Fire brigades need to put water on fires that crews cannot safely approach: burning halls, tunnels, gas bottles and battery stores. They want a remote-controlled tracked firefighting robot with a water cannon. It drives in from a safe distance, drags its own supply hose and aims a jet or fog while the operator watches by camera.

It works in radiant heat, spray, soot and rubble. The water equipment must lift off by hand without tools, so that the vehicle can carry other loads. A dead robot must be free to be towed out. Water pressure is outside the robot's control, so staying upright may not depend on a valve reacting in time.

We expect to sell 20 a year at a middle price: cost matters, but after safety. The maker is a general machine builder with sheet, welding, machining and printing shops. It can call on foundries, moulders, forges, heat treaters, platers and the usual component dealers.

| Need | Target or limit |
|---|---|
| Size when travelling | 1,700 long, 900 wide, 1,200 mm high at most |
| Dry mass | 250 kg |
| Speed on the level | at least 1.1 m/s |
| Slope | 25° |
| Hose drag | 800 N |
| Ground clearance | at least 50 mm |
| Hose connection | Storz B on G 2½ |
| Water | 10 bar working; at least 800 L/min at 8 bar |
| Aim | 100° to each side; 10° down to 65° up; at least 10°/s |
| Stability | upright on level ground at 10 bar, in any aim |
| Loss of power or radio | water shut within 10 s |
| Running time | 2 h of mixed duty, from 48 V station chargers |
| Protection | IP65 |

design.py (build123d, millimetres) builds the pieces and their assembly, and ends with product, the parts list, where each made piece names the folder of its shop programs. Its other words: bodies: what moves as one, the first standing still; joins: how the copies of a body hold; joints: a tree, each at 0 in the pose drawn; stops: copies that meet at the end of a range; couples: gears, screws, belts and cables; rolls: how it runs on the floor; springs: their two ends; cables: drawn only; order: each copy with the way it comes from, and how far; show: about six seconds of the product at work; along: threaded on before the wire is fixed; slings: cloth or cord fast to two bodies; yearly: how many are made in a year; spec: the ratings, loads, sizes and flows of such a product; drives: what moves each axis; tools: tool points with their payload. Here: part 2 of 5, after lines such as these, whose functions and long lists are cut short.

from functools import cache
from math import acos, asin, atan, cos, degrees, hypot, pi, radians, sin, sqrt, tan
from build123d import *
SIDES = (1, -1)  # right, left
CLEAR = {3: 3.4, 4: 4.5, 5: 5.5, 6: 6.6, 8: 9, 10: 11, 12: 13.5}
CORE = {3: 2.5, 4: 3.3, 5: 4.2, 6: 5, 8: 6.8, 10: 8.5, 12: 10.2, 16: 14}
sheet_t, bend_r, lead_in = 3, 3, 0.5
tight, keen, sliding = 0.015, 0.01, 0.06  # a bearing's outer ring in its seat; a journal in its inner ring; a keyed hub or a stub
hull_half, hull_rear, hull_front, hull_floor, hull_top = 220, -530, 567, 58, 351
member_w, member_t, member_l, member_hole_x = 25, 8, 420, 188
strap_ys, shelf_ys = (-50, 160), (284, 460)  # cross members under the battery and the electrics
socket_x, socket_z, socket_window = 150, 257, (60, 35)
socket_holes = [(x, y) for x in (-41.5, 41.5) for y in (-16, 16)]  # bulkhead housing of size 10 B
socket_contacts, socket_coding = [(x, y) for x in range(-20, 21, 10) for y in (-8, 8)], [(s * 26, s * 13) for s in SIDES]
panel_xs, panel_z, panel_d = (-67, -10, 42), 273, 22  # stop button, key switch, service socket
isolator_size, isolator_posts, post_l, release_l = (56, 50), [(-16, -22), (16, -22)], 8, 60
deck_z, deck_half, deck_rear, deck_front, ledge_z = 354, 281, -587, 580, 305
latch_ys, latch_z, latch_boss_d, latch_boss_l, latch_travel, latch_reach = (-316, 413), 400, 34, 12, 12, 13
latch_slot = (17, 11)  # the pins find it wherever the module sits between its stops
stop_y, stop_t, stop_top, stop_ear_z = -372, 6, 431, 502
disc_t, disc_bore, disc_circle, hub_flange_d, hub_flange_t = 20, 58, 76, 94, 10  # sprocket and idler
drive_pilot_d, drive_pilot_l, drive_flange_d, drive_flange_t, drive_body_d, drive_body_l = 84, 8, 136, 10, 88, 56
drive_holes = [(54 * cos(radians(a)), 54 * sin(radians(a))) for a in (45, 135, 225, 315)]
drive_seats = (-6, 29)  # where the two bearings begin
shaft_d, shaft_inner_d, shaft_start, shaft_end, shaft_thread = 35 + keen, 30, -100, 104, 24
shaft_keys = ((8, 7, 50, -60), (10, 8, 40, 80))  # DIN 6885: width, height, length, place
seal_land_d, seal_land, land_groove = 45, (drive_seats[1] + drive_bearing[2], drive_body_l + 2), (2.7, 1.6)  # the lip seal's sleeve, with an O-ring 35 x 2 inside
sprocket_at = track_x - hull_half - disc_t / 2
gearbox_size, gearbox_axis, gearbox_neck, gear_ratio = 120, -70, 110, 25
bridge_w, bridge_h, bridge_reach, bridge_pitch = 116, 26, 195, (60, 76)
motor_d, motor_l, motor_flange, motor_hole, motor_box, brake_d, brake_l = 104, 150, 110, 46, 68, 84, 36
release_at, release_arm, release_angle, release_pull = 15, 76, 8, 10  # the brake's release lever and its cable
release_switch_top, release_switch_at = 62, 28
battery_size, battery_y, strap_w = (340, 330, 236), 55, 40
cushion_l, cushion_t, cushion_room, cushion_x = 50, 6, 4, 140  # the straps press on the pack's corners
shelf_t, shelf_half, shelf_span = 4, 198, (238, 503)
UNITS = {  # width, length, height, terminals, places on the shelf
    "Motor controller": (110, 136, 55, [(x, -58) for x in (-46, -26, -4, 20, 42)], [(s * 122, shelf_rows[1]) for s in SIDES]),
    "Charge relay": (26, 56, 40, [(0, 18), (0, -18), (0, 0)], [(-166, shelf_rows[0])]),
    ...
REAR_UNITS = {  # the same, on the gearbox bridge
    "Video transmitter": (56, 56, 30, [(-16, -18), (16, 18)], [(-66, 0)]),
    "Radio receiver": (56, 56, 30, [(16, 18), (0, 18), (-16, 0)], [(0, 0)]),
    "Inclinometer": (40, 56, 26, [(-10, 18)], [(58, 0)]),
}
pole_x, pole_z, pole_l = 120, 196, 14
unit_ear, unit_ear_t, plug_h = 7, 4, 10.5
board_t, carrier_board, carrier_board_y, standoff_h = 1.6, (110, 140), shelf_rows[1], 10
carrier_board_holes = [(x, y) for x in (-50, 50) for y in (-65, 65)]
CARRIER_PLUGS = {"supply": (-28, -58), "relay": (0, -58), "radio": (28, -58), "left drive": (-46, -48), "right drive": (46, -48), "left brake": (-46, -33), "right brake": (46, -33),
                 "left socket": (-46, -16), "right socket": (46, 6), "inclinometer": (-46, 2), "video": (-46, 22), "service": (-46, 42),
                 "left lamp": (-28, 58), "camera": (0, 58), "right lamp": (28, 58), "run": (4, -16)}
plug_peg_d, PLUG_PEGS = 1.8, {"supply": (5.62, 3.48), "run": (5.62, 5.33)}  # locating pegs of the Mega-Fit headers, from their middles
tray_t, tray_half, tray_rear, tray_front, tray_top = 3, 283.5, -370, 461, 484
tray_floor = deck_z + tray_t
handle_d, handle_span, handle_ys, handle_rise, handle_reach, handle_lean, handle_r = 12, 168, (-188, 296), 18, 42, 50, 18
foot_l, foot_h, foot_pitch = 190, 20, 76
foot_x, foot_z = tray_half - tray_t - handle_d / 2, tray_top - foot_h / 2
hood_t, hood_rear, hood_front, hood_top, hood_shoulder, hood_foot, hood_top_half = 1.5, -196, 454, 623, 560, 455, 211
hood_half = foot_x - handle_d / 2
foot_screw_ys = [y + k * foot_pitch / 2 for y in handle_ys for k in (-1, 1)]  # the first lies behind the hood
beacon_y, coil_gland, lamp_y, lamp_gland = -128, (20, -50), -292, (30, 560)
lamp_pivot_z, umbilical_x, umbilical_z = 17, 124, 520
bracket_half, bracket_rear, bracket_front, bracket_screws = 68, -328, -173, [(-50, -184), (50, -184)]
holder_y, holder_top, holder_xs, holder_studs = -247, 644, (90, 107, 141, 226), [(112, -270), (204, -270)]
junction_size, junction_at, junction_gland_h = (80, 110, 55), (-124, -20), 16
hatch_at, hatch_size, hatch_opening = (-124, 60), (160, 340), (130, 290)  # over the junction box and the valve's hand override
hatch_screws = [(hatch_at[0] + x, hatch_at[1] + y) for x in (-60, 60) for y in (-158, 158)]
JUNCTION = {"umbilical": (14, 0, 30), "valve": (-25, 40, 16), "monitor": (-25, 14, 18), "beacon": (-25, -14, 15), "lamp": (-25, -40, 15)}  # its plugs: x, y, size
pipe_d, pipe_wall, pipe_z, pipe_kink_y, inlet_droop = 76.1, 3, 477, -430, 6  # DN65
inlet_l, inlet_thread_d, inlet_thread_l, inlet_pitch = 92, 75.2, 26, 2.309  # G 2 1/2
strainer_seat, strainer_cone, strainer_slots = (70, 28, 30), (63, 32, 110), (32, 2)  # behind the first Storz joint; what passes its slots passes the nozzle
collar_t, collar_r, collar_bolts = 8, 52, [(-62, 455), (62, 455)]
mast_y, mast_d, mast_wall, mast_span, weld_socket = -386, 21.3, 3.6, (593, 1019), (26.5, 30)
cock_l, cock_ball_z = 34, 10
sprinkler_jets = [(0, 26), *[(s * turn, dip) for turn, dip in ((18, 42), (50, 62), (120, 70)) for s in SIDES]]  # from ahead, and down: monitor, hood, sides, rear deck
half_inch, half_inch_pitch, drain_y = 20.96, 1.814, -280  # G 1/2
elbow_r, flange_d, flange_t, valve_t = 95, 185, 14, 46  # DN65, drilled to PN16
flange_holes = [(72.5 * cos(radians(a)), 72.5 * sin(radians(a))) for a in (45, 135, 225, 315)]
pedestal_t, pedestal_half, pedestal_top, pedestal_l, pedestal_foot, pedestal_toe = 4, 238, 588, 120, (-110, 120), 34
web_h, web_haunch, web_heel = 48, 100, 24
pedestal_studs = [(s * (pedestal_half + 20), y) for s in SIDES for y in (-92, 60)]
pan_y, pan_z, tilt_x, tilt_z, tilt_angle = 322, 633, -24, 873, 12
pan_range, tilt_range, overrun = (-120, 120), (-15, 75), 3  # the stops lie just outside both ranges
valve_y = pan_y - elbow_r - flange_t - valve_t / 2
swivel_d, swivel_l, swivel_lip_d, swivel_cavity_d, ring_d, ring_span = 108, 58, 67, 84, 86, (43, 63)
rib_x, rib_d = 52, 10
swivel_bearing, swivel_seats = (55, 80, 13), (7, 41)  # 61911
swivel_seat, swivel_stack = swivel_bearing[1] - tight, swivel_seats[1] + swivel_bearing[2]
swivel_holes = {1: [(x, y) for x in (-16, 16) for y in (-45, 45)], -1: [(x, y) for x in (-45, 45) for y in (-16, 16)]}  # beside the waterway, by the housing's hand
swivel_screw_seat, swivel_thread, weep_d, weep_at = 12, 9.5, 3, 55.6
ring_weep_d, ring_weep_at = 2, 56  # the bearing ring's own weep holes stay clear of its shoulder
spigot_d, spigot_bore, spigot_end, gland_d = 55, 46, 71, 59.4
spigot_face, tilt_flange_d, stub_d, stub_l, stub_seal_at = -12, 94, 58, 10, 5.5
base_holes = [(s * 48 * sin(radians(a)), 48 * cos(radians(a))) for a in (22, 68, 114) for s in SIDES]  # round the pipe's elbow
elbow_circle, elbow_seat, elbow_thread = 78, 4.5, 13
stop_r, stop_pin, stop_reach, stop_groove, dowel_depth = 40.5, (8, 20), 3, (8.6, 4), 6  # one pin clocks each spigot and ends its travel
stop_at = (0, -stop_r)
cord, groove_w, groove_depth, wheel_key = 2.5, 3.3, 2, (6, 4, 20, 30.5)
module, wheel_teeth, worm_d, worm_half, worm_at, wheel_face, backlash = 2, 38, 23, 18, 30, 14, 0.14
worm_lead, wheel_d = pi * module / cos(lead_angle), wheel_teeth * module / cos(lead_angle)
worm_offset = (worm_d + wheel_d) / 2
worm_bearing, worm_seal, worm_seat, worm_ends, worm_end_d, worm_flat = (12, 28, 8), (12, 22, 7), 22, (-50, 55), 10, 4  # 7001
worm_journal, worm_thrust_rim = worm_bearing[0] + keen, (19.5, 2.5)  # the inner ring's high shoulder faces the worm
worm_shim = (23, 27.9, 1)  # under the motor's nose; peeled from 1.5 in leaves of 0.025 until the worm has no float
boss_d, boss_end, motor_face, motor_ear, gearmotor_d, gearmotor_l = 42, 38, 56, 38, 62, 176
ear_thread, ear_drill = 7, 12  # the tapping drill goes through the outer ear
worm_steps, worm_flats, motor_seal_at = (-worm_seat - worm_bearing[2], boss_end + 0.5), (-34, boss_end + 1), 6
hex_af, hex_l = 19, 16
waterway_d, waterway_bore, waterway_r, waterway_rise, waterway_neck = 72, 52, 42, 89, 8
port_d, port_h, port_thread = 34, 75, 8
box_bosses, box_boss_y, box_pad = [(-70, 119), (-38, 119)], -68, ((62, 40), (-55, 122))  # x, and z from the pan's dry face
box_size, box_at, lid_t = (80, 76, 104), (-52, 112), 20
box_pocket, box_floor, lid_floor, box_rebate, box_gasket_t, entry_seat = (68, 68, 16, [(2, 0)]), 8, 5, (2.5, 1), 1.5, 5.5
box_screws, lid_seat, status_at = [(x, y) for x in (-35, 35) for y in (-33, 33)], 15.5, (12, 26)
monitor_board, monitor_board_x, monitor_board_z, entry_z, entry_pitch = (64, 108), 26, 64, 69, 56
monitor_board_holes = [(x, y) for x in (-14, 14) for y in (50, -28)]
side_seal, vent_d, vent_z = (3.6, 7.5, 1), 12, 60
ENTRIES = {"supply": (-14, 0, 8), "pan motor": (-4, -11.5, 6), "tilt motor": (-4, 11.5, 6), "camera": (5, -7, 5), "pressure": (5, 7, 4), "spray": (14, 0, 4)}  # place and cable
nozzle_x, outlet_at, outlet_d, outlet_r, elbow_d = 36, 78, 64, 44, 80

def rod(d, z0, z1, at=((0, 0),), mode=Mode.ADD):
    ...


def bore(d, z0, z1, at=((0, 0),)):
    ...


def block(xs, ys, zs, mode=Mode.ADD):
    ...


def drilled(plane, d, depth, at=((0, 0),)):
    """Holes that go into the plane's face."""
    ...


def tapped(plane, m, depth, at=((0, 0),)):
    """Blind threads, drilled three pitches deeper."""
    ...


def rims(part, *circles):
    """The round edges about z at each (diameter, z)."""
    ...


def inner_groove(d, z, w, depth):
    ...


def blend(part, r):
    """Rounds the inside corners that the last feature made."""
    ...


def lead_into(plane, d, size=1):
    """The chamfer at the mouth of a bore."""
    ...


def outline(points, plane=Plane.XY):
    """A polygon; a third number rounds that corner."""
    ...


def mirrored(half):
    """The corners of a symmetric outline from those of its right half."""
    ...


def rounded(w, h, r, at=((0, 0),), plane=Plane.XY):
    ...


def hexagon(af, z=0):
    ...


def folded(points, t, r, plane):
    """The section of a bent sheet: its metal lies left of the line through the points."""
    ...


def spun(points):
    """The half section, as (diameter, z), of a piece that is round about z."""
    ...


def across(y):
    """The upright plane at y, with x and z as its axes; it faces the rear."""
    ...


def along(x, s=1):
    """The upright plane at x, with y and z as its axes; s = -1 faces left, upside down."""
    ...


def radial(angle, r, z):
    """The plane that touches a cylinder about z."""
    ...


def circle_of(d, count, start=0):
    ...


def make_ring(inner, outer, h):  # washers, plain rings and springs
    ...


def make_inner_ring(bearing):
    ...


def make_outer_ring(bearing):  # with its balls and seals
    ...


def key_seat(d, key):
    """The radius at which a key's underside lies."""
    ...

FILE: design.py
def keyway(d, key, z0, z1):
    block((0, key_seat(d, key) + key[1] + 0.2), (-key[0] / 2, key[0] / 2), (z0, z1), Mode.SUBTRACT)


def make_seal_sleeve(stock=0):  # hardened and ground for the lip seal; the end bolt clamps it between hub and bearing
    d, inner = seal_land_d + 2 * stock, shaft_d + sliding - 2 * stock
    with BuildPart() as part:
        rod(d, *seal_land)
        bore(inner, *seal_land)
        chamfer(rims(part, (d, seal_land[0]), (inner, seal_land[0])), lead_in + stock)
        inner_groove(shaft_d, sum(seal_land) / 2, *land_groove)
        fillet(rims(part, *[(shaft_d + 2 * land_groove[1], (sum(seal_land) + s * land_groove[0]) / 2) for s in SIDES]), 0.5)
    return part.part


def make_sprocket_hub():
    start, flange, end = seal_land[1], sprocket_at - hub_flange_t, shaft_end + 1
    with BuildPart() as part:
        rod(disc_bore, start, end)
        rod(hub_flange_d, flange, sprocket_at)
        bore(shaft_d + sliding, start, end)
        chamfer(rims(part, (disc_bore, start), (shaft_d + sliding, start), (shaft_d + sliding, end), (disc_bore, end)), lead_in)
        keyway(shaft_d, shaft_keys[1], start, end)
        bore(8, flange, sprocket_at, circle_of(disc_circle, 6, 30))
    return part.part


def make_end_washer():
    with BuildPart() as part:
        rod(50, 0, stop_t)
        bore(13, 0, stop_t)
    return part.part


def input_plane():
    """The face of the gearbox that takes the motor."""
    return Plane((gearbox_neck, 0, gearbox_axis), (0, 1, 0), (1, 0, 0))


def motor_holes():
    return [(j * motor_hole, k * motor_hole) for j in SIDES for k in SIDES]


def bridge_holes():
    """In the top of a gearbox: across from the hull's middle, and forward from the axle."""
    return [(hull_half + gearbox_axis + j * bridge_pitch[0] / 2, k * bridge_pitch[1] / 2) for j in SIDES for k in SIDES]


def gearbox_tops():
    """Its upper and its lower face are tapped alike, so that it suits either side."""
    return [Plane((0, s * gearbox_size / 2, gearbox_axis), (0, 0, 1), (0, s, 0)) for s in SIDES]


def top_holes():
    return [(x - hull_half - gearbox_axis, y) for x, y in bridge_holes()]


def make_bridge():  # makes one beam of the two gearboxes, so that the tracks' pull doesn't bend the hull's sides
    with BuildPart() as part:
        half = bridge_w / 2
        extrude(folded([(-half, bridge_h), (-half, 0), (half, 0), (half, bridge_h)], sheet_t, bend_r, along(0)), bridge_reach, both=True)
        bore(CLEAR[8] + 1, 0, sheet_t, [(s * x, y) for s in SIDES for x, y in bridge_holes()])
        bore(4, 0, sheet_t, unit_threads(REAR_UNITS))
        drilled(across(half - sheet_t), 6, sheet_t, [(s * (hull_half + gearbox_axis), release_arm - gearbox_size / 2) for s in SIDES])
    return part.part


def make_gearbox():
    back = -sheet_t - gearbox_size
    with BuildPart() as part:
        extrude(rounded(gearbox_size, gearbox_size, 14, plane=Plane.XY.offset(back)), gearbox_size)
        with Locations(input_plane()):
            rod(96, gearbox_size / 2 - gearbox_neck - 2, 0)
        extrude(rounded(motor_flange, motor_flange, 10, plane=input_plane()), -16)
        bore(drive_pilot_d, -drive_pilot_l - 1, 0)
        bore(50.1, back + 8, drive_seats[0] - 9.9)
        bore(38, back + 8, 0)
        drilled(input_plane(), 80, 4)
        drilled(input_plane(), 28, 8)
        drilled(input_plane().offset(-7.9), 36.1, gearbox_neck - 33)
        drilled(input_plane(), 8, 16, motor_holes())
        drilled(Plane.XY.offset(-sheet_t), 8, 16, drive_holes)
        for face in gearbox_tops():
            drilled(face, 8, 16, top_holes())
    return part.part


def make_gearbox_output():
    start, end = -sheet_t - gearbox_size + 8.1, drive_seats[0] - 10
    with BuildPart() as part:
        rod(50, start, end)
        bore(shaft_inner_d, start, end)
        keyway(shaft_inner_d, shaft_keys[0], start, end)
    return part.part


def make_gearbox_input():  # z = 0 on the motor's flange
    with BuildPart() as part:
        rod(36, 25.2 - gearbox_neck, -8)
        bore(19, -42, 0)
        block((0, 12.2), (-3, 3), (-42, 0), Mode.SUBTRACT)
    return part.part


def make_motor():
    with BuildPart() as part:
        extrude(rounded(motor_flange, motor_flange, 10), 12)
        rod(80, -3, 0)
        rod(motor_d, 12, motor_l)
        for z in range(30, motor_l - 15, 15):  # cooling ribs
            with Locations((0, 0, z)):
                add(make_ring(motor_d - 8, motor_d, 6), mode=Mode.SUBTRACT)
        block((motor_d / 2 - 8, motor_box), (-20, 20), (motor_l - 48, motor_l - 4))  # terminal box
        bore(60, 20, motor_l - 20)
        bore(25.1, -3, motor_l)
        bore(CLEAR[8], 0, 12, motor_holes())
        drilled(Plane.XY.offset(motor_l), 5, 12, circle_of(72, 3))
    return part.part


def make_motor_rotor():
    with BuildPart() as part:
        rod(19, -40, -3)
        block((0, 12), (-3, 3), (-36, -8))  # key
        rod(25, -3, motor_l - 1)
        rod(59, 20.1, motor_l - 20.1)
        extrude(hexagon(17, motor_l - 1), 15)
        rod(10, motor_l, motor_l + brake_l + 4)
    return part.part


def make_brake():  # z = 0 on the motor's end
    with BuildPart() as part:
        rod(brake_d, 0, brake_l)
        bore(62, 3, 11)
        bore(26, 0, brake_l)
        bore(CLEAR[5], 0, brake_l, circle_of(72, 3))
        drilled(Plane.XY.offset(brake_l), 3, 8, circle_of(46, 2, 90))
        for angle in (90, 270):
            drilled(radial(angle, brake_d / 2, release_at), 5.1, 6)
    return part.part


def make_brake_lever():  # tilted toward the motor, it lifts the armature off the disc
    r = brake_d / 2 + 1
    with BuildPart() as part:
        with Locations((0, 0, release_at - 3)):
            add(make_ring(2 * r, 2 * r + 10, 6))
        block((-2 * r, -4), (-2 * r, 2 * r), (0, brake_l), Mode.SUBTRACT)
        block((r + 1, release_arm + 6), (-5, 5), (release_at - 3, release_at + 3))
        for angle in (90, 270):
            with Locations(radial(angle, r, release_at)):
                rod(5, -6, 2)
        bore(2.4, 0, brake_l, [(release_arm, 0)])
    return part.part


def make_release_switch():  # closed only while the lever is home and presses its plunger
    with BuildPart() as part:
        block((brake_d / 2 - 2, release_switch_top), (-6, 6), (release_switch_at - 7, release_switch_at + 7))
        bore(brake_d, 0, brake_l)
        rod(4, release_at + 3, release_switch_at, [(release_switch_top - 6, 0)])
    return part.part


def make_cable_stop():  # takes the end of a Bowden cable's sheath
    with BuildPart() as part:
        rod(6, -12, 0)
        extrude(hexagon(9), 10)
        bore(2.4, -12, 0)
        bore(5.4, 3, 10)
    return part.part


def make_brake_disc():
    with BuildPart() as part:
        rod(60, 3.1, 10.9)
        extrude(hexagon(17.05), 11, mode=Mode.SUBTRACT)
    return part.part


def make_encoder():
    with BuildPart() as part:
        rod(54, 0, 3)
        rod(38, 3, 20)
        bore(12, 0, 5)
        bore(CLEAR[3], 0, 3, circle_of(46, 2, 90))
    return part.part


# Electrics of the carrier

def make_battery():
    w, length, h = battery_size
    with BuildPart() as part:
        extrude(rounded(w, length, 10), h)
        fillet(part.faces().sort_by(Axis.Z)[-1].edges(), 5)
        with Locations(across(length / 2)):
            rod(20, -pole_l, 0, [(s * pole_x, pole_z) for s in SIDES])
    return part.part


def make_battery_strap():
    half, h = battery_size[0] / 2 + 0.5, battery_size[2] + cushion_room
    with BuildPart() as part:
        section = mirrored([(half, h), (half, 0), (member_hole_x + 11, 0)][::-1])[::-1]
        extrude(folded(section, sheet_t, bend_r, across(0)), strap_w / 2, both=True)
        bore(CLEAR[6] + 0.4, 0, sheet_t, [(s * member_hole_x, 0) for s in SIDES])
    return part.part


def make_cushion():
    with BuildPart() as part:
        block((-cushion_l / 2, cushion_l / 2), (-strap_w / 2, strap_w / 2), (-cushion_t, 0))
    return part.part


def unit_holes(length, at=((0, 0),)):
    return [(x, y + k * (length / 2 + unit_ear)) for x, y in at for k in SIDES]


def unit_threads(units):
    return [p for _, length, _, _, at in units.values() for p in unit_holes(length, at)]


def make_shelf():
    with BuildPart() as part:
        extrude(rounded(2 * shelf_half, shelf_span[1] - shelf_span[0], 5, [(0, sum(shelf_span) / 2)]), shelf_t)
        bore(CLEAR[6], 0, shelf_t, [(s * member_hole_x, y) for s in SIDES for y in shelf_ys])
        bore(4, 0, shelf_t, unit_threads(UNITS))
        bore(3, 0, shelf_t, [(x, y + carrier_board_y) for x, y in carrier_board_holes])
    return part.part


def make_unit(w, length, h, terminals, fins=False):
    """A cased electrical unit with two ears and a row of terminals."""
    with BuildPart() as part:
        extrude(rounded(w, length + 4 * unit_ear, 4), unit_ear_t)
        extrude(rounded(w, length, 4), h - 8)
        bore(CLEAR[4], 0, unit_ear_t, unit_holes(length))
        rod(11, h - 8, h, terminals)
        if fins:
            with Locations((0, 14, h - 4)):
                with GridLocations(10, 0, int(w / 10) - 1, 1):
                    Box(3, length - 40, 8)
    return part.part


def make_isolator():  # z = 0 under the rim; its posts point forward
    w, h = isolator_size
    with BuildPart() as part:
        extrude(rounded(w, w, 6), -h)
        with Locations(across(w / 2)):
            rod(11, -post_l, 0, isolator_posts)
        rod(panel_d, 0, 12)
        rod(19, 12, 16)
        bore(10.1, 2, 16)
    return part.part


def make_isolator_key():  # on; a wing for a gloved hand
    with BuildPart() as part:
        rod(10, 2.1, 17)
        rod(19, 16.1, 22)
        extrude(outline(mirrored([(9, 20), (20, 28, 4), (20, 48, 6)]), along(0)), 4, both=True)
    return part.part


def make_brake_release():  # z = 0 on the rim; a helical cam draws the lever out with two Bowden cables, and has a detent at each end
    with BuildPart() as part:
        rod(panel_d, -16, 0)
        rod(19, -release_l, -16)
        rod(28, 0, 4)
        bore(10.1, -release_l + 6, 4)
        bore(5.4, -release_l, -release_l + 6, [(0, k * 3) for k in SIDES])
    return part.part


def make_release_lever():  # swings above the deck
    with BuildPart() as part:
        rod(10, -release_l + 12, 5)
        rod(14, 4.1, 15)
        extrude(rounded(43, 14, 7, [(-14.5, 0)], Plane.XY.offset(14)), 18)
    return part.part


def make_standoff():  # M3, male and female
    with BuildPart() as part:
        extrude(hexagon(5.5), standoff_h)
        rod(3, -shelf_t, 0)
        bore(3, standoff_h - 7, standoff_h)
    return part.part


def make_carrier_board():
    with BuildPart() as part:
        extrude(rounded(*carrier_board, 2), board_t)
        bore(3.2, 0, board_t, carrier_board_holes)
        bore(plug_peg_d, 0, board_t, [(CARRIER_PLUGS[name][0] + x, CARRIER_PLUGS[name][1] + y) for name, (x, y) in PLUG_PEGS.items()])
    return part.part


def make_socket_housing():  # z = 0 on the wall, y up; its lid stands open
    with BuildPart() as part:
        extrude(rounded(93, 43, 4), 4)
        extrude(rounded(73, 43, 6), 28)
        block((-30, 30), (21, 38), (16, 26))
        extrude(rounded(76, 62, 6, [(0, 55)], across(42)), 12)
        extrude(rounded(*socket_window, 3, plane=Plane.XY.offset(18)), 10, mode=Mode.SUBTRACT)
        bore(CLEAR[4], 0, 4, socket_holes)
    return part.part


def make_socket():  # the module's outlet: female, with coding pins on one diagonal
    with BuildPart() as part:
        add(make_socket_housing())
        bore(2.6, 12, 18, socket_contacts)
        rod(3.5, 18, 27, socket_coding)
    return part.part


def make_charge_socket():  # the charger's inlet: male, another pattern, and coded on the other diagonal
    with BuildPart() as part:
        add(make_socket_housing())
        rod(6, 18, 27, [(s * 8, 0) for s in SIDES])
        rod(2.5, 18, 25, [(s * 21, k * 5) for s in SIDES for k in SIDES])
        rod(3.5, 18, 27, [(x, -y) for x, y in socket_coding])
    return part.part


def make_socket_lever():
    with BuildPart() as part:
        for x in (36.5, -37.7):
            extrude(outline([(7, 8, 4), (7, 39.5), (-0.5, 39.5), (-0.5, 44.5), (7, 44.5), (7, 48, 2), (-33, 48, 4), (-33, 37, 4), (-8, 30), (-8, 8, 4)], along(x)), 1.2)
        with Locations(along(0)):
            rod(9, -36.5, 36.5, [(-28, 42)])
    return part.part


def make_plug():
    with BuildPart() as part:
        extrude(rounded(73, 43, 6, plane=Plane.XY.offset(28)), 49)
        fillet(part.faces().sort_by(Axis.Z)[-1].edges(), 5)
        extrude(rounded(socket_window[0] - 0.4, socket_window[1] - 0.4, 3, plane=Plane.XY.offset(18)), 10)
        rod(2.5, 12.5, 18, socket_contacts)
        bore(4, 18, 28, socket_coding)
        with Locations(along(0)):
            rod(5, -38, 38, [(2, 42)])  # the lever hooks over these pins
        rod(34, 77, 88)
        extrude(hexagon(32, 88), 6)
        rod(28, 94, 98)
        extrude(hexagon(32, 98), 12)
        bore(22, 70, 110)
    return part.part


def make_panel_part(head_d, head_h, edge, key=False):
    """A button, switch or socket for a 22 mm hole."""
    with BuildPart() as part:
        rod(panel_d, -16, 0)
        rod(19, -40, -16)
        rod(28, 0, 4)
        rod(head_d, 4, head_h)
        fillet(rims(part, (head_d, head_h)), edge)
        if key:
            block((-1, 1), (-8, 8), (head_h, head_h + 14))
    return part.part


# Water module

def pipe_notch(plane, foot):
    """A slot round the feed pipe that opens toward the height foot."""
    w = pipe_d + 4
    return rounded(w, abs(foot - pipe_z) + w, w / 2, [(0, (foot + pipe_z) / 2)], plane)


def make_tray():
    corner = 2 * tray_t
    with BuildPart() as part:
        sides = [(-tray_half, tray_top), (-tray_half, deck_z), (tray_half, deck_z), (tray_half, tray_top)]
        ends = [(tray_rear, tray_top), (tray_rear, deck_z), (tray_front, deck_z), (tray_front, tray_top)]
        extrude(folded(sides, tray_t, tray_t, across(tray_front)), tray_front - tray_rear)
        for y, k in ((tray_rear, 1), (tray_front, -1)):  # corner reliefs, which also drain it
            block((-tray_half, tray_half), (y, y + k * (corner + 3)), (deck_z, deck_z + corner + 3), Mode.SUBTRACT)
        extrude(folded(ends, tray_t, tray_t, along(0)), tray_half - corner - 3, both=True)
        for y, k in ((tray_rear, 1), (tray_front, -1)):
            block((tray_t + 0.5 - tray_half, tray_half - tray_t - 0.5), (y, y + k * tray_t), (deck_z + corner + 3, tray_top))
        extrude(rounded(*latch_slot, latch_slot[1] / 2, [(y, latch_z) for y in latch_ys], along(0)), tray_half, both=True, mode=Mode.SUBTRACT)
        drilled(along(tray_half), CLEAR[6], 2 * tray_half, [(y, foot_z) for y in foot_screw_ys])
        extrude(pipe_notch(across(tray_rear), hood_top), -tray_t, mode=Mode.SUBTRACT)
        drilled(across(tray_rear), CLEAR[8], tray_t, collar_bolts)
        bore(6, deck_z, tray_floor, [*holder_studs, *unit_holes(junction_size[1] + 6, [junction_at])])
        bore(8, deck_z, tray_floor, [(x, y + pan_y) for x, y in pedestal_studs])
        bore(16, deck_z, tray_floor, [(x, y + pan_y) for x, y in base_holes])  # for the monitor's screws and their key
    return part.part


def handle_path():
    """The corners of the handle's centre line: up, out, along, and back."""
    out = (handle_reach * sin(radians(handle_lean)), handle_rise + handle_reach * cos(radians(handle_lean)))
    half = [(0, -handle_span / 2, 0), (0, -handle_span / 2, handle_rise), (out[0], -handle_span / 2, out[1])]
    return [*half, *[(x, -y, z) for x, y, z in reversed(half)]]


def make_handle():
    with BuildPart() as part:
        with BuildLine() as path:
            FilletPolyline(*handle_path(), radius=handle_r)
        with BuildSketch(Plane(handle_path()[0])):
            Circle(handle_d / 2)
        sweep(path=path.line)
        tapped(Plane.XY.reverse(), 5, 8, [(0, k * handle_span / 2) for k in SIDES])
    return part.part


def make_handle_foot():
    with BuildPart() as part:
        block((-handle_d / 2, handle_d / 2), (-foot_l / 2, foot_l / 2), (-foot_h / 2, foot_h / 2))
        drilled(along(handle_d / 2), CLEAR[6], handle_d, [(k * foot_pitch / 2, 0) for k in SIDES])
        bore(CLEAR[5], -foot_h / 2, foot_h / 2, [(0, k * handle_span / 2) for k in SIDES])
    return part.part


def make_hood():
    with BuildPart() as part:
        section = mirrored([(hood_half, hood_foot), (hood_half, hood_shoulder), (hood_top_half, hood_top)])
        extrude(folded(section, hood_t, bend_r, across(hood_front)), hood_front - hood_rear)
        drilled(along(hood_half), 8.7, 2 * hood_half, [(y, foot_z) for y in foot_screw_ys[1:]])
        top = Plane.XY.offset(hood_top)
        drilled(top, swivel_d + 4, hood_t, [(0, pan_y)])
        drilled(top, 8.7, hood_t, [*bracket_screws, *hatch_screws])
        extrude(rounded(*hatch_opening, 12, [hatch_at], top), -hood_t, mode=Mode.SUBTRACT)
        drilled(top, 12.3, hood_t, [(0, beacon_y)])
        drilled(top, 16.3, hood_t, [coil_gland])
    return part.part


def hood_wall_outline():
    half, slant = hood_half - hood_t, (hood_top - hood_shoulder) / (hood_half - hood_top_half)
    mitre = [hood_t * tan(a / 2) for a in (pi / 2 - atan(slant), atan(slant))]
    return outline(mirrored([(half, tray_floor), (half, hood_shoulder - mitre[0], bend_r), (hood_top_half - mitre[1], hood_top - hood_t, bend_r)]), across(0))


def make_hood_rear():
    with BuildPart() as part:
        extrude(hood_wall_outline(), hood_t)
        extrude(pipe_notch(across(0), deck_z), hood_t, mode=Mode.SUBTRACT)
        drilled(across(-hood_t), 32.3, hood_t, [(umbilical_x, umbilical_z)])
        drilled(across(-hood_t), 16.3, hood_t, [lamp_gland])
    return part.part


def make_hood_front():
    with BuildPart() as part:
        extrude(hood_wall_outline(), hood_t)
    return part.part


def make_hatch():
    with BuildPart() as part:
        extrude(rounded(*hatch_size, 10, [hatch_at]), hood_t)
        bore(CLEAR[6], 0, hood_t, hatch_screws)
    return part.part


def make_lamp_bracket():
    with BuildPart() as part:
        top = hood_top + sheet_t
        extrude(folded([(bracket_front, top), (bracket_rear, top), (bracket_rear, pipe_z + 15)], sheet_t, 2 * bend_r, along(0)), bracket_half, both=True)
        drilled(across(bracket_rear), pipe_d + 0.6, sheet_t, [(0, pipe_z)])
        bore(CLEAR[6], hood_top, top, bracket_screws)
        bore(CLEAR[8], hood_top, top, [(0, lamp_y)])
    return part.part


def make_plug_holder():  # the umbilical's plug hangs on it when the module is off
    hook, slot_left, slot_right, right = holder_xs
    with BuildPart() as part:
        section = [(holder_y - 38, tray_floor), (holder_y, tray_floor), (holder_y, holder_top)]
        extrude(folded(section, sheet_t, bend_r, along(hook)), right - hook)
        face = [(hook, tray_floor), (right, tray_floor), (right, holder_top, 6), (slot_right + 5, holder_top, 3), (slot_right + 5, 555), (slot_right, 550),
                (slot_right, umbilical_z - 17, 16), (slot_left, umbilical_z - 17, 16), (slot_left, 553, 8), (hook, 553, 8)]
        extrude(outline(face, across(holder_y)), 40, mode=Mode.INTERSECT)
        extrude(rounded(7, 18, 3.5, [(162, 608), (210, 608)], across(holder_y)), sheet_t, mode=Mode.SUBTRACT)
        extrude(rounded(4, 14, 2, [(178, 507), (194, 507)], across(holder_y)), sheet_t, mode=Mode.SUBTRACT)
        bore(CLEAR[6], tray_floor, tray_floor + sheet_t, holder_studs)
    return part.part


def make_junction_box():
    w, length, h = junction_size
    with BuildPart() as part:
        extrude(rounded(w, length + 4 * unit_ear + 8, 5), 3)
        extrude(rounded(w, length, 6), h)
        for x, y, af in JUNCTION.values():
            extrude(hexagon(af, h).moved(Pos(x, y)), junction_gland_h)
        bore(CLEAR[6], 0, 3, unit_holes(length + 6))
    return part.part


def make_lamp():  # z = 0 under its foot; it shines along y
    with BuildPart() as part:
        extrude(rounded(106, 106, 12, [(0, 86)], across(24)), 22)
        extrude(rounded(92, 92, 12, [(0, 86)], across(2)), 8)
        with Locations((0, -14, 86)):
            with GridLocations(10, 0, 8, 1):
                Box(4, 16, 84)  # fins
        with Locations(across(13).location * Pos(0, 86)):
            for size in ((110, 7, 20), (7, 110, 20)):  # ribs round the case
                with GridLocations(28, 28, *[3 if v == 7 else 1 for v in size[:2]]):
                    Box(*size)
        block((-15, 15), (-8, 8), (9, 35))
        extrude(rounded(90, 90, 8, [(0, 86)], across(24)), 4, mode=Mode.SUBTRACT)
        drilled(along(15), 6, 30, [(0, lamp_pivot_z)])
    return part.part


def make_lamp_lens():
    with BuildPart() as part:
        extrude(rounded(90, 90, 8, [(0, 86)], across(23)), 3)
        with Locations(across(23) * Pos(0, 86)):
            with GridLocations(22, 22, 4, 4):
                Cone(9, 7, 2, align=(Align.CENTER, Align.CENTER, Align.MIN), rotation=(180, 0, 0))
    return part.part


def make_lamp_foot():
    with BuildPart() as part:
        extrude(folded([(-17.5, 27), (-17.5, 0), (17.5, 0), (17.5, 27)], 2.5, 2, across(0)), 13, both=True)
        for s in SIDES:
            extrude(along(17.5, s) * hexagon(10).moved(Pos(0, s * lamp_pivot_z)), 4)
        with Locations(along(0)):
            rod(6, -17.5, 17.5, [(0, lamp_pivot_z)])
        rod(8, -16, 0)
    return part.part


def make_beacon_base():
    with BuildPart() as part:
        revolve(spun([(0, -14), (12, -14), (12, 0), (86, 0), (86, 20, 6), (74, 33), (0, 33)]))
        bore(7, -14, 20)
    return part.part


def make_beacon_lens():
    with BuildPart() as part:
        revolve(spun([(0, 33), (78, 33), (78, 48, 2), (64, 50), (63, 82), (61, 84), (62, 87), (58, 132, 9), (0, 136)]))
        rod(2.4, 92, 122, circle_of(59.6, 24))  # flutes
        add(Pos(0, 0, 64) * make_ring(60, 65.5, 3))
    return part.part


def make_feed_pipe():
    start, end = pipe_kink_y, valve_y - valve_t / 2 - flange_t
    with BuildPart() as part:
        with Locations(across(0)):
            rod(pipe_d, -end, 10 - start)
            bore(pipe_d - 2 * pipe_wall, -end, 10 - start)
        split(bisect_by=Plane((0, start, 0), z_dir=(0, cos(radians(inlet_droop)), sin(radians(inlet_droop)))))
        bore(weld_socket[0], 0, pipe_d, [(0, mast_y)])
        bore(weld_socket[0], 0, -pipe_d, [(0, drain_y)])
    return part.part


def make_inlet_nipple():
    with BuildPart() as part:
        rod(pipe_d, 0, inlet_l - inlet_thread_l - 6)
        rod(71, 0, inlet_l)
        rod(inlet_thread_d, inlet_l - inlet_thread_l, inlet_l)
        bore(65, 0, inlet_l)
        chamfer(rims(part, (inlet_thread_d, inlet_l)), 1.6)
    return part.part


def make_pipe_flange():
    with BuildPart() as part:
        rod(flange_d, 0, flange_t)
        bore(pipe_d - 2 * pipe_wall, 0, flange_t)
        bore(18, 0, flange_t, flange_holes)
    return part.part


def make_pipe_collar():
    (_, z), (x, _) = collar_bolts
    with BuildPart() as part:
        with Locations(across(0)):
            rod(2 * collar_r, 0, collar_t)
        extrude(rounded(2 * x + 28, 40, 12, [(0, z - pipe_z)], across(0)), collar_t)
        drilled(across(-collar_t), pipe_d + 0.1, collar_t)
        drilled(across(-collar_t), 8, collar_t, [(u, v - pipe_z) for u, v in collar_bolts])
    return part.part


def make_pipe_elbow():  # z = 0 on the pipe's axis
    with BuildPart() as part:
        with BuildSketch(across(-elbow_r)):
            Circle(pipe_d / 2)
            Circle(pipe_d / 2 - pipe_wall, mode=Mode.SUBTRACT)
        revolve(axis=Axis((0, -elbow_r, elbow_r), (1, 0, 0)), revolution_arc=90)
    return part.part


def make_pedestal():  # the feed pipe, bolted to the tray's rear wall, takes the recoil of a jet ahead
    with BuildPart() as part:
        rear, front = pedestal_foot
        toe, instep = pedestal_half + pedestal_toe, tray_floor + pedestal_t
        section = mirrored([(toe, instep), (pedestal_half, instep), (pedestal_half, pedestal_top)])
        extrude(folded(section, pedestal_t, pedestal_t, across(front)), front - rear)
        knee = pedestal_top - web_h - 8
        side = [(rear, instep + 20), (rear, tray_floor), (front, tray_floor), (front, instep + 20), (pedestal_l / 2, knee), (pedestal_l / 2, pedestal_top),
                (-pedestal_l / 2, pedestal_top), (-pedestal_l / 2, knee)]
        extrude(outline(side, along(0)), toe, both=True, mode=Mode.INTERSECT)
        bore(CLEAR[8], tray_floor, instep, pedestal_studs)
        extrude(rounded(70, 140, 35, [(0, 460)], along(pedestal_half)), -2 * pedestal_half, mode=Mode.SUBTRACT)
        extrude(rounded(110, 70, 35, [(s * 155, 0) for s in SIDES], Plane.XY.offset(knee)), web_h + 8, mode=Mode.SUBTRACT)
        bore(pipe_d + 0.4, knee, pedestal_top)
        bore(CLEAR[6] + 0.4, knee, pedestal_top, base_holes)
    return part.part


def make_pedestal_web():  # its haunches take the recoil of a jet abeam
    half, top, foot = pedestal_half - pedestal_t, pedestal_top - pedestal_t, tray_floor + 20
    with BuildPart() as part:
        side = [(half - web_haunch, top - web_h, 20), (half - web_heel, foot), (half, foot), (half, top, pedestal_t)]
        extrude(outline(mirrored(side), across(0)), sheet_t / 2, both=True)
    return part.part


def make_monitor_socket():  # z = 0 at the pan's dry face
    foot, shoulder, floor = pipe_z + elbow_r - pan_z, pedestal_top - pan_z, spigot_face - stub_l - 0.5
    with BuildPart() as part:
        revolve(spun([(pipe_d - 2 * pipe_wall, foot), (pipe_d, foot), (pipe_d, shoulder), (swivel_d, shoulder), (swivel_d, spigot_face), (stub_d + sliding, spigot_face),
                      (stub_d + sliding, floor), (spigot_bore, floor), (spigot_bore, floor - 4)]))
        chamfer(rims(part, (swivel_d, spigot_face), (stub_d + sliding, spigot_face)), 1)
        bore(CLEAR[6], shoulder, spigot_face, base_holes)
        drilled(Plane.XY.offset(spigot_face), stop_pin[0] + 0.1, dowel_depth, [stop_at])
    return part.part


def make_valve():  # z along the pipe, its stem along x
    with BuildPart() as part:
        rod(112, -valve_t / 2, valve_t / 2)
        with Locations(along(0)):
            rod(34, 50, 122)
        extrude(rounded(100, 150, 14, [(0, -29)], along(120)), 110)
        extrude(across(50) * hexagon(17).moved(Pos(150, -60)), -12)  # hand override
        bore(68, -valve_t / 2, valve_t / 2)
        drilled(along(130), 12.1, 175)
    return part.part

def make_valve_disc():  # open
    with BuildPart() as part:
        Sphere(33.9)
        block((-40, 40), (-4, 4), (-40, 40), Mode.INTERSECT)
        with Locations(along(0)):
            rod(12, -44.9, 129.9)
    return part.part


def make_weld_socket():
    return make_ring(half_inch, *weld_socket)


def make_mast_cock():  # its stem lies along -x
    with BuildPart() as part:
        rod(half_inch, -14, 0)
        extrude(hexagon(25), cock_l)
        bore(8, -14, cock_l)
        bore(half_inch, cock_l - 14, cock_l)
        with Locations((0, 0, cock_ball_z)):
            Sphere(7.05, mode=Mode.SUBTRACT)
        drilled(radial(180, 15, cock_ball_z), 5.1, 15)
    return part.part


def make_cock_ball():  # shut
    with BuildPart() as part:
        Sphere(7)
        with Locations(along(0)):
            rod(5, -17, 0)
        extrude(rounded(28, 9, 4.5, [(9.5, 0)], along(-20)), 5)
        drilled(across(-7), 8, 14)
    return part.part


def make_mast_nipple():
    top = mast_span[0] - mast_foot() - cock_l
    with BuildPart() as part:
        rod(half_inch, -12, 0)
        rod(mast_d, 0, top)
        bore(10, -12, top)
    return part.part


def mast_foot():
    return pipe_z + pipe_d / 2 - pipe_wall - 3 + weld_socket[1]


def make_mast():
    return make_ring(mast_d - 2 * mast_wall, mast_d, mast_span[1] - mast_span[0])


def make_sprinkler():
    with BuildPart() as part:
        rod(half_inch, -14, 0)
        revolve(spun([(0, 0), (24, 0), (24, 8), (30, 8), (30, 22), (16, 24), (24, 34), (0, 34)]))
        extrude(rounded(26, 10, 2, [(14, 0)], Plane.XY.offset(10).rotated((0, 0, 60))), 14)
        bore(6, -14, 9)
        bore(23, 9, 19)
        for turn, dip in sprinkler_jets:  # each opens under the head's shoulder, in a cone of 40 degrees
            with Locations(Rot(0, 0, 90 - turn) * Pos(14, 0, 8) * Rot(0, 90 + dip, 0)):
                bore(1.2, -9, 0)
                Cone(0.6, 0.6 + 4 * tan(radians(20)), 4, mode=Mode.SUBTRACT)
    return part.part


def make_drain_cock():
    with BuildPart() as part:
        rod(half_inch, -14, 0)
        extrude(hexagon(24), 22)
        rod(12, 22, 32)
        block((0, 22), (-4, 4), (7, 15))
        block((18, 22), (-4, 36), (7, 15))
        bore(8, -14, 8)
    return part.part


def lugs(d, z0, z1, count=6):
    """The ribs on a coupling that its spanner takes."""
    with PolarLocations(d / 2, count, 30):
        block((-3, 6), (-3, 3), (z0, z1))


def make_fixed_coupling():  # Storz 75 B, lugs 89 apart; z = 0 at the nipple's end
    with BuildPart() as part:
        revolve(spun([(inlet_thread_d, -inlet_thread_l), (82, -inlet_thread_l), (84, 6), (118, 8), (126, 14), (126, 30, 2), (65, 30), (65, 0), (inlet_thread_d, 0)]))
        lugs(82, -18, 8)
        bore(*strainer_seat)
    return part.part


def make_strainer():  # the adapter holds its rim; a quarter turn frees it
    (seat, z0, z1), (mouth, tip, length), (count, w) = strainer_seat, strainer_cone, strainer_slots
    end = z0 - length
    with BuildPart() as part:
        revolve(spun([(0, end), (tip, end), (mouth, z0), (seat - 0.4, z0), (seat - 0.4, z1), (mouth - 2, z1), (mouth - 2, z0), (tip - 2, end + 1), (0, end + 1)]))
        with PolarLocations(0, count):
            block((tip / 2 - 2, seat / 2), (-w / 2, w / 2), (end + 5, z0 - 5), Mode.SUBTRACT)
    return part.part


def make_reducer():  # Storz B to C
    with BuildPart() as part:
        revolve(spun([(65, 30), (126, 30, 2), (126, 46), (118, 52), (84, 54), (82, 78), (68, 80), (66, 142), (72, 143), (72, 166), (92, 167), (98, 172), (98, 187, 2),
                      (45, 187), (45, 150)]))
        lugs(82, 52, 72)
        lugs(72, 146, 168)
    return part.part


def make_hose_coupling():  # Storz 52 C
    with BuildPart() as part:
        revolve(spun([(45, 187), (98, 187, 2), (98, 200), (92, 205), (66, 205), (66, 224), (80, 224, 2), (80, 242, 4), (62, 243), (60, 272), (45, 272)]))
        lugs(60, 242, 262)
    return part.part


def make_coupling_ring():
    with BuildPart() as part:
        rod(82, 205, 224)
        lugs(80, 205, 222, 4)
        bore(66, 205, 224)
    return part.part


def make_hose_ferrule():
    with BuildPart() as part:
        revolve(spun([(45, 272), (62, 272), (60, 298, 4), (45, 298)]))
    return part.part


# Swivels of the monitor; z = 0 on the dry face, the worm lies along x

def worm_plane(hand, t=0):
    """Square to the worm, t toward its hexagon; x points at the wheel."""
    return Plane((hand * t, -worm_offset, worm_at), (0, 1, 0), (hand, 0, 0))


def ear_holes():
    return [(k * motor_ear, 0) for k in SIDES]


def ear_flange(plane):
    return outline([(motor_ear + 12, 0, 7), (0, 42, gearmotor_d / 2), (-motor_ear - 12, 0, 7), (0, -42, gearmotor_d / 2)], plane)


def make_swivel_casting(hand):
    taper, draft = 1.5, 0.8
    with BuildPart() as part:
        extrude(ear_flange(worm_plane(hand, -motor_face)), 10, taper=2)
        roof = [(0, -36), (9, -36), (9 + draft, 0), (9, 36), (0, 36)]
        extrude(outline([(hand * (t - motor_face), worm_at + z) for t, z in roof], across(0)), swivel_d, both=True, mode=Mode.INTERSECT)
        revolve(Rot(0, 0, 90) * spun([(0, 0), (swivel_d - taper, 0, 2), (swivel_d, worm_at), (swivel_d - taper, swivel_l), (0, swivel_l)]))
        with Locations(worm_plane(hand)):
            rod(boss_d, -motor_face, boss_end + 2)
        with Locations(worm_plane(hand, 8 - motor_face)):
            Cone(gearmotor_d / 2 - 0.6, boss_d / 2, 18, align=(Align.CENTER, Align.CENTER, Align.MIN))
        if hand > 0:
            with Locations(Pos(rib_x, 0, worm_at), Pos(rib_x, 0, worm_at) * FLIP):
                Cone(rib_d / 2, (rib_d - taper) / 2, swivel_l - worm_at, align=(Align.CENTER, Align.CENTER, Align.MIN))
    return part.part


def stop_track(hand):
    """The groove in which the stop pin runs."""
    first, last = pan_range if hand > 0 else [-a for a in reversed(tilt_range)]
    with BuildSketch() as sketch:
        SlotArc(CenterArc((0, 0), stop_r, first - overrun - 90, last - first + 2 * overrun), stop_groove[0])
    return sketch.sketch


def nipple_plane(hand):
    """Where the grease goes in: on the pan's worm, and on the tilt's wheel."""
    return Plane((12, -worm_offset - boss_d / 2, worm_at), (0, 0, 1), (0, -1, 0)) if hand > 0 else radial(25, swivel_d / 2, worm_at)


def weep_plane():
    """What passes the swivel's seal leaves here, ahead of the bearings."""
    return radial(-90, swivel_d / 2, weep_at)


def make_swivel_housing(hand):
    with BuildPart() as part:
        add(make_swivel_casting(hand))
        bore(swivel_lip_d, 0, swivel_l)
        bore(swivel_seat, swivel_seats[0], swivel_l)
        bore(swivel_cavity_d, swivel_seats[0] + swivel_bearing[2], swivel_l)
        bore(ring_d, ring_span[0], swivel_l)
        tapped(Plane.XY.offset(swivel_l), 5, swivel_thread, swivel_holes[hand])
        extrude(stop_track(hand), stop_groove[1], mode=Mode.SUBTRACT)
        flange = worm_plane(hand, -motor_face).reverse()
        drilled(flange, worm_bearing[1], motor_face + worm_seat + worm_bearing[2])
        drilled(flange, worm_seal[1], motor_face + boss_end)
        drilled(worm_plane(hand, motor_face), worm_bearing[1], motor_face - boss_end)
        drilled(flange, 5, ear_thread, ear_holes())
        drilled(flange, CORE[5], ear_drill, ear_holes())
        drilled(nipple_plane(hand), 6, 14)
        drilled(weep_plane(), weep_d, 14)
        lead_into(flange, worm_bearing[1])
        lead_into(worm_plane(hand, boss_end), worm_seal[1], lead_in)
        lead_into(Plane.XY.reverse(), swivel_lip_d, lead_in)
        lead_into(Plane.XY.offset(swivel_l), ring_d, lead_in)
        lead_into(Plane.XY.offset(swivel_seats[0] + swivel_bearing[2]), swivel_seat, lead_in)
    return part.part


def make_grease_nipple():  # DIN 71412 A
    with BuildPart() as part:
        rod(6, -5.5, 0)
        extrude(hexagon(7), 3)
        revolve(spun([(0, 3), (4.5, 3), (4.5, 6), (6.5, 7.5, 1), (4.5, 10), (0, 10)]))
    return part.part


def make_bearing_ring():  # centres the body on the housing, and shuts the seal into its gland
    z0, z1 = ring_span
    with BuildPart() as part:
        rod(ring_d - 0.03, z0, z1)
        bore(swivel_seat, z0, swivel_stack)
        bore(swivel_lip_d, z0, z1 - 4)
        bore(spigot_d + 0.4, z0, z1)
        chamfer(rims(part, (ring_d - 0.03, z0), (ring_d - 0.03, z1), (swivel_seat, z0)), lead_in)
        groove(ring_d - 0.03, weep_at, weep_d + 0.5, 1)
        for angle in (0, 90, 180, 270):
            drilled(radial(angle, ring_d / 2, ring_weep_at), ring_weep_d, 12)
    return part.part


def groove(d, z, w=groove_w, depth=groove_depth):
    with Locations((0, 0, z - w / 2)):
        add(make_ring(d - 2 * depth, d + 1, w), mode=Mode.SUBTRACT)


def make_spigot(flange_d):
    with BuildPart() as part:
        rod(stub_d, spigot_face - stub_l, spigot_face)
        rod(flange_d, spigot_face, -1)
        rod(swivel_lip_d - 0.6, -1, swivel_seats[0] - 1)
        rod(61, 0, swivel_seats[0])
        rod(spigot_d, 0, spigot_end)
        bore(spigot_bore, spigot_face - stub_l, spigot_end)
        chamfer(rims(part, (stub_d, spigot_face - stub_l), (spigot_d, spigot_end), (flange_d, -1)), 1)
        groove(stub_d, spigot_face - stub_seal_at)
        groove(swivel_lip_d, 3, 2.6, 1.6)  # dust ring
        groove(spigot_d, swivel_stack + 1.1, 2.2, 1.5)  # DIN 471
        w, h, length, at = wheel_key
        extrude(rounded(w, length, w / 2, [(0, at)], along(key_seat(spigot_d, wheel_key))), h, mode=Mode.SUBTRACT)
        bore(stop_pin[0] - 0.02, spigot_face, -1, [stop_at])
    return part.part


def make_pan_spigot():
    with BuildPart() as part:
        add(make_spigot(swivel_d))
        bore(6, spigot_face, -1, base_holes)
    return part.part


def make_tilt_spigot():
    with BuildPart() as part:
        add(make_spigot(tilt_flange_d))
        bore(CLEAR[6], spigot_face, -1, circle_of(elbow_circle, 6))
        bore(10.5, spigot_face + elbow_seat, -1, circle_of(elbow_circle, 6))
    return part.part


def wheel_section(off):
    """The wheel's teeth, so far off its middle plane: they wrap round the worm and touch it along a line."""
    reach, screw = hypot(worm_d / 2, off), worm_lead / (2 * pi)
    root = worm_offset - sqrt((worm_d / 2 + 1.25 * module) ** 2 - off ** 2)
    tip = min(worm_offset - sqrt((worm_d / 2 - module) ** 2 - off ** 2), wheel_d / 2 + 1.5 * module)
    involute = lambda a: tan(a) - a

    def half(r, s):
        pressure = atan(tan(radians(20)) * worm_d / 2 / reach - s * screw * off / reach ** 2)
        return (worm_gap(reach) - backlash) / wheel_d + involute(pressure) - involute(acos(min(wheel_d / 2 * cos(pressure) / r, 1)))

    turn = screw * atan(2 * off / worm_d) / (wheel_d / 2) - pi / 2
    point = lambda r, a: (r * cos(a), r * sin(a), worm_at + off)
    edges = []
    for k in range(wheel_teeth):
        a, b = (turn + 2 * pi * j / wheel_teeth for j in (k, k + 1))
        flanks = [[point(r, a + s * half(r, s)) for r in (root, (root + tip) / 2, tip)] for s in (-1, 1)]
        edges += [Edge.make_three_point_arc(*flanks[0]), Edge.make_line(flanks[0][2], flanks[1][2]),
                  Edge.make_three_point_arc(*flanks[1][::-1]), Edge.make_line(flanks[1][0], point(root, b - half(root, -1)))]
    return Wire(edges)


def make_worm_wheel():
    z0, z1 = swivel_seats[0] + swivel_bearing[2], swivel_seats[1]
    with BuildPart() as part:
        add(Solid.make_loft([wheel_section(k * wheel_face / 4) for k in range(-2, 3)]))
        rod(62, z0, z1)
        rod(68, z0 + 1, z1 - 1)
        bore(spigot_d + sliding, z0, z1)
        chamfer(rims(part, (spigot_d + sliding, z0), (spigot_d + sliding, z1)), lead_in)
        keyway(spigot_d, wheel_key, z0, z1)
    return part.part


def make_worm_blank(journal=worm_journal):
    with BuildPart() as part:
        rod(worm_end_d, *worm_ends)
        rod(journal, *worm_steps)
        rod(16, -worm_seat, worm_seat)
        rod(worm_d + 2 * module, -worm_half, worm_half)
        chamfer(rims(part, *[(worm_end_d, z) for z in worm_ends], *[(journal, z) for z in worm_steps]), lead_in)
    return part.part


def worm_gap(r):
    """The width of the worm's groove at radius r."""
    return worm_lead / 2 + 2 * (r - worm_d / 2) * tan(radians(20))


def make_worm():
    root, out, turns = worm_d / 2 - 1.25 * module, worm_d / 2 + module + 0.3, 4
    section = Face(Wire.make_polygon([(r, 0, k * worm_gap(r) / 2) for r, k in ((root, -1), (out, -1), (out, 1), (root, 1))]))
    turn = Solid.sweep(section, Wire([Edge.make_helix(worm_lead, worm_lead, worm_d / 2)]), is_frenet=True)
    with BuildPart() as part:
        add(make_worm_blank())
        for k in range(-turns, turns):
            add(Pos(0, 0, k * worm_lead) * turn, mode=Mode.SUBTRACT)
        for span in zip(worm_flats, worm_ends):
            block((-worm_end_d, -worm_flat), (-worm_end_d, worm_end_d), span, Mode.SUBTRACT)
    return part.part


def make_worm_inner_ring():  # z = 0 toward the worm
    with BuildPart() as part:
        add(make_inner_ring(worm_bearing))
        add(make_ring(worm_bearing[0], *worm_thrust_rim))
    return part.part


def make_worm_outer_ring():
    with BuildPart() as part:
        add(make_outer_ring(worm_bearing))
        bore(worm_thrust_rim[0] + 0.06, 0, worm_thrust_rim[1] + 0.02)
    return part.part


def make_override_hex():
    with BuildPart() as part:
        extrude(hexagon(hex_af), hex_l)
        bore(worm_end_d + 0.1, 0, hex_l)
        drilled(radial(90, hex_af / 2, hex_l / 2), 4, hex_af / 2)
    return part.part


def make_gearmotor():  # z = 0 on its flange, the motor toward -z
    reach = motor_face - worm_seat - worm_bearing[2] - worm_shim[2]
    with BuildPart() as part:
        extrude(ear_flange(Plane.XY), -6)
        revolve(spun([(0, -6), (gearmotor_d, -6), (gearmotor_d, -62), (gearmotor_d - 2, -64), (gearmotor_d - 2, 16 - gearmotor_l, 8), (40, 6 - gearmotor_l), (0, 6 - gearmotor_l)]))
        extrude(rounded(26, gearmotor_d + 2, 8, plane=Plane.XY.offset(-gearmotor_l)), 24)  # encoder and lead cover
        rod(worm_bearing[1] - 0.04, 0, reach)
        groove(worm_bearing[1], motor_seal_at, 2.6, 1.5)
        bore(worm_shim[0], reach - 2, reach)
        bore(18.1, -20, reach)
        bore(24.1, -20, -10)
        bore(CLEAR[5], -6, 0, ear_holes())
    return part.part


def make_gearmotor_output():
    end = motor_face + worm_flats[0] - 1
    with BuildPart() as part:
        rod(18, -19.9, end)
        rod(24, -19.9, -10.1)
        bore(worm_end_d + 0.05, 0, end)
        block((-worm_end_d / 2 - 1, -worm_flat - 0.03), (-4, 4), (0, end))
    return part.part


def make_port_cap():  # the pressure transmitter and the air valve, M16 x 1.5
    with BuildPart() as part:
        revolve(spun([(0, -port_thread), (16, -port_thread), (16, 0), (40, 0), (44, 2), (44, 10), (42, 11), (42, 14), (44, 15), (44, 17), (34, 20), (0, 20)]))
        bore(4, -port_thread, -1)
        add(make_ring(19.2, 24.8, 1.5), mode=Mode.SUBTRACT)  # for its face seal
    return part.part


# Waterway of the monitor; z = 0 at the pan's dry face

def tilt_plane():
    """The tilt swivel, whose wet side lies to the left."""
    return Plane((tilt_x, 0, tilt_z - pan_z), (0, -1, 0), (-1, 0, 0))


def swivel_planes():
    """Each swivel, with the place along its axis where the bend begins."""
    return (Plane.XY, waterway_rise), (tilt_plane(), swivel_l + waterway_neck)


def waterway(d, past=0):
    """Up from the pan, out to the left, up again and back to the tilt."""
    left, low, high = tilt_x - swivel_l - waterway_neck - waterway_r, waterway_rise + waterway_r, tilt_z - pan_z
    corners = [(0, 0, swivel_l - past), (0, 0, low), (left, 0, low), (left, 0, high), (tilt_x - swivel_l + past, 0, high)]
    with BuildPart() as part:
        with BuildLine() as path:
            FilletPolyline(*corners, radius=waterway_r)
        with BuildSketch(Plane(corners[0])):
            Circle(d / 2)
        sweep(path=path.line)
    return part.part


def make_body_casting():
    with BuildPart() as part:
        add(waterway(waterway_d))
        for (plane, rise), thick in zip(swivel_planes(), (waterway_rise - swivel_l - 4, 16)):
            flange = spun([(0, swivel_l), (swivel_d, swivel_l), (swivel_d, swivel_l + thick, 3), (waterway_d - 12, swivel_l + thick + 3), (0, swivel_l + thick + 3)])
            revolve(plane * flange, Axis(plane.origin, plane.z_dir))
            blend(part, 3)
            with Locations(plane * Rot(0, 0, 90)):
                rod(port_d, rise + 38, rise + port_h)
            blend(part, 3)
        size, at = box_pad
        extrude(rounded(*size, 6, [at], across(box_boss_y)), box_boss_y + 12, taper=-1.5)
        blend(part, 3)
        top = waterway_rise - 7
        revolve(Pos(rib_x, 0, 0) * spun([(0, swivel_l), (rib_d, swivel_l), (rib_d, top, 2), (0, top + 1)]), Axis((rib_x, 0, 0), (0, 0, 1)))
    return part.part


def make_monitor_body():
    with BuildPart() as part:
        add(make_body_casting())
        add(waterway(waterway_bore, 1), mode=Mode.SUBTRACT)
        for (plane, rise), holes in zip(swivel_planes(), swivel_holes.values()):
            face, top = plane.offset(swivel_l).reverse(), plane.offset(rise + port_h)
            drilled(face, ring_d, ring_span[1] - swivel_l)
            drilled(face, gland_d, ring_span[1] + groove_w - swivel_l)  # the seal stands still here and runs on the stainless spigot
            drilled(face, spigot_d + 0.4, spigot_end + 1 - swivel_l)
            lead_into(face, ring_d, lead_in)
            lead_into(face.offset(swivel_l - ring_span[1]), gland_d, 0.3)
            drilled(face, CLEAR[5], swivel_screw_seat, holes)
            drilled(face.offset(-swivel_screw_seat), 9.5, 22, holes)
            drilled(top, 16, 11)
            drilled(top, 14.5, 34)
        tapped(across(box_boss_y), 6, 14, box_bosses)
    return part.part


def box_inside(z, grown=0):
    w, h, r, at = box_pocket
    return rounded(w + 2 * grown, h + 2 * grown, r + grown, at, Plane.XY.offset(z))


def entry_plane():
    return Plane((-box_size[0] / 2, 0, entry_z), (0, 0, 1), (-1, 0, 0))


def entry_holes():
    return [(k * entry_pitch / 2, 0) for k in SIDES]


def entry_window():
    return rounded(entry_pitch - 14, 34, 5, plane=entry_plane())


def board_plane():
    """The underside of the monitor's board, whose parts face the cable entry."""
    return Plane((monitor_board_x, 0, monitor_board_z), (0, 1, 0), (-1, 0, 0))


def vent_plane():
    """In the box's underside, out of the spray."""
    return Plane((0, -box_size[1] / 2, vent_z), (1, 0, 0), (0, -1, 0))


def make_control_box():  # z = 0 on its pad, open toward z
    w, h, length = box_size
    with BuildPart() as part:
        extrude(rounded(w, h, 5), length)
        extrude(box_inside(box_floor), length, mode=Mode.SUBTRACT)
        extrude(box_inside(length, box_rebate[0]), -box_rebate[1], mode=Mode.SUBTRACT)  # sets the gasket's squeeze
        bore(CLEAR[6], 0, box_floor, [(x - box_at[0], z - box_at[1]) for x, z in box_bosses])
        tapped(Plane.XY.offset(length), 4, 11, box_screws)
        extrude(entry_window(), -12, mode=Mode.SUBTRACT)
        drilled(entry_plane(), 4, 12, entry_holes())
        drilled(board_plane(), CLEAR[3], w / 2, monitor_board_holes)
        drilled(vent_plane(), vent_d, 6)
    return part.part


def make_box_vent():  # its membrane lets air pass and no water
    with BuildPart() as part:
        rod(vent_d, -6, 0)
        extrude(hexagon(16), 3)
        rod(15, 3, 4.5)
        fillet(rims(part, (15, 4.5)), 1)
        bore(6, -6, 1)
    return part.part


def make_box_lid():
    with BuildPart() as part:
        extrude(rounded(*box_size[:2], 5), lid_t)
        extrude(box_inside(0), lid_t - lid_floor, mode=Mode.SUBTRACT)
        bore(CLEAR[4], 0, lid_t, box_screws)
        bore(7.5, lid_seat, lid_t, box_screws)
        bore(4, 0, lid_t, [status_at])
    return part.part


def make_status_lens():  # z = 0 on the lid
    with BuildPart() as part:
        revolve(spun([(0, -lid_floor), (3.8, -lid_floor), (4.08, 1 - lid_floor), (4.08, 0), (6, 0), (6, 1.5, 1), (0, 1.5)]))
    return part.part


def make_box_gasket():
    with BuildPart() as part:
        extrude(box_inside(0, box_rebate[0] - 0.2), box_gasket_t)
        extrude(box_inside(0), box_gasket_t, mode=Mode.SUBTRACT)
    return part.part


def make_board_spacer():  # M3, female at both ends
    with BuildPart() as part:
        extrude(hexagon(5.5), standoff_h)
        bore(3, 0, standoff_h)
    return part.part


def make_cable_entry():
    with BuildPart() as part:
        extrude(rounded(entry_pitch + 12, 44, 4), 10)
        for u, v, d in ENTRIES.values():
            bore(d + 0.4, 0, 10, [(u, v)])
        bore(CLEAR[4], 0, 10, entry_holes())
        bore(7.6, entry_seat, 10, entry_holes())
    return part.part


def make_monitor_board():
    with BuildPart() as part:
        extrude(rounded(*monitor_board, 1), board_t)
        bore(3.2, 0, board_t, monitor_board_holes)
    return part.part


# Discharge elbow and nozzle; the tilt axis is x, the jet leaves along y

def socket_plane():
    """The spigot's frame, seen from the elbow."""
    return Plane((tilt_x, 0, 0), (0, -1, 0), (-1, 0, 0))


def nozzle_plane():
    """z along the jet, y down."""
    return Plane((nozzle_x, 0, 0), (1, 0, 0), (0, 1, 0))
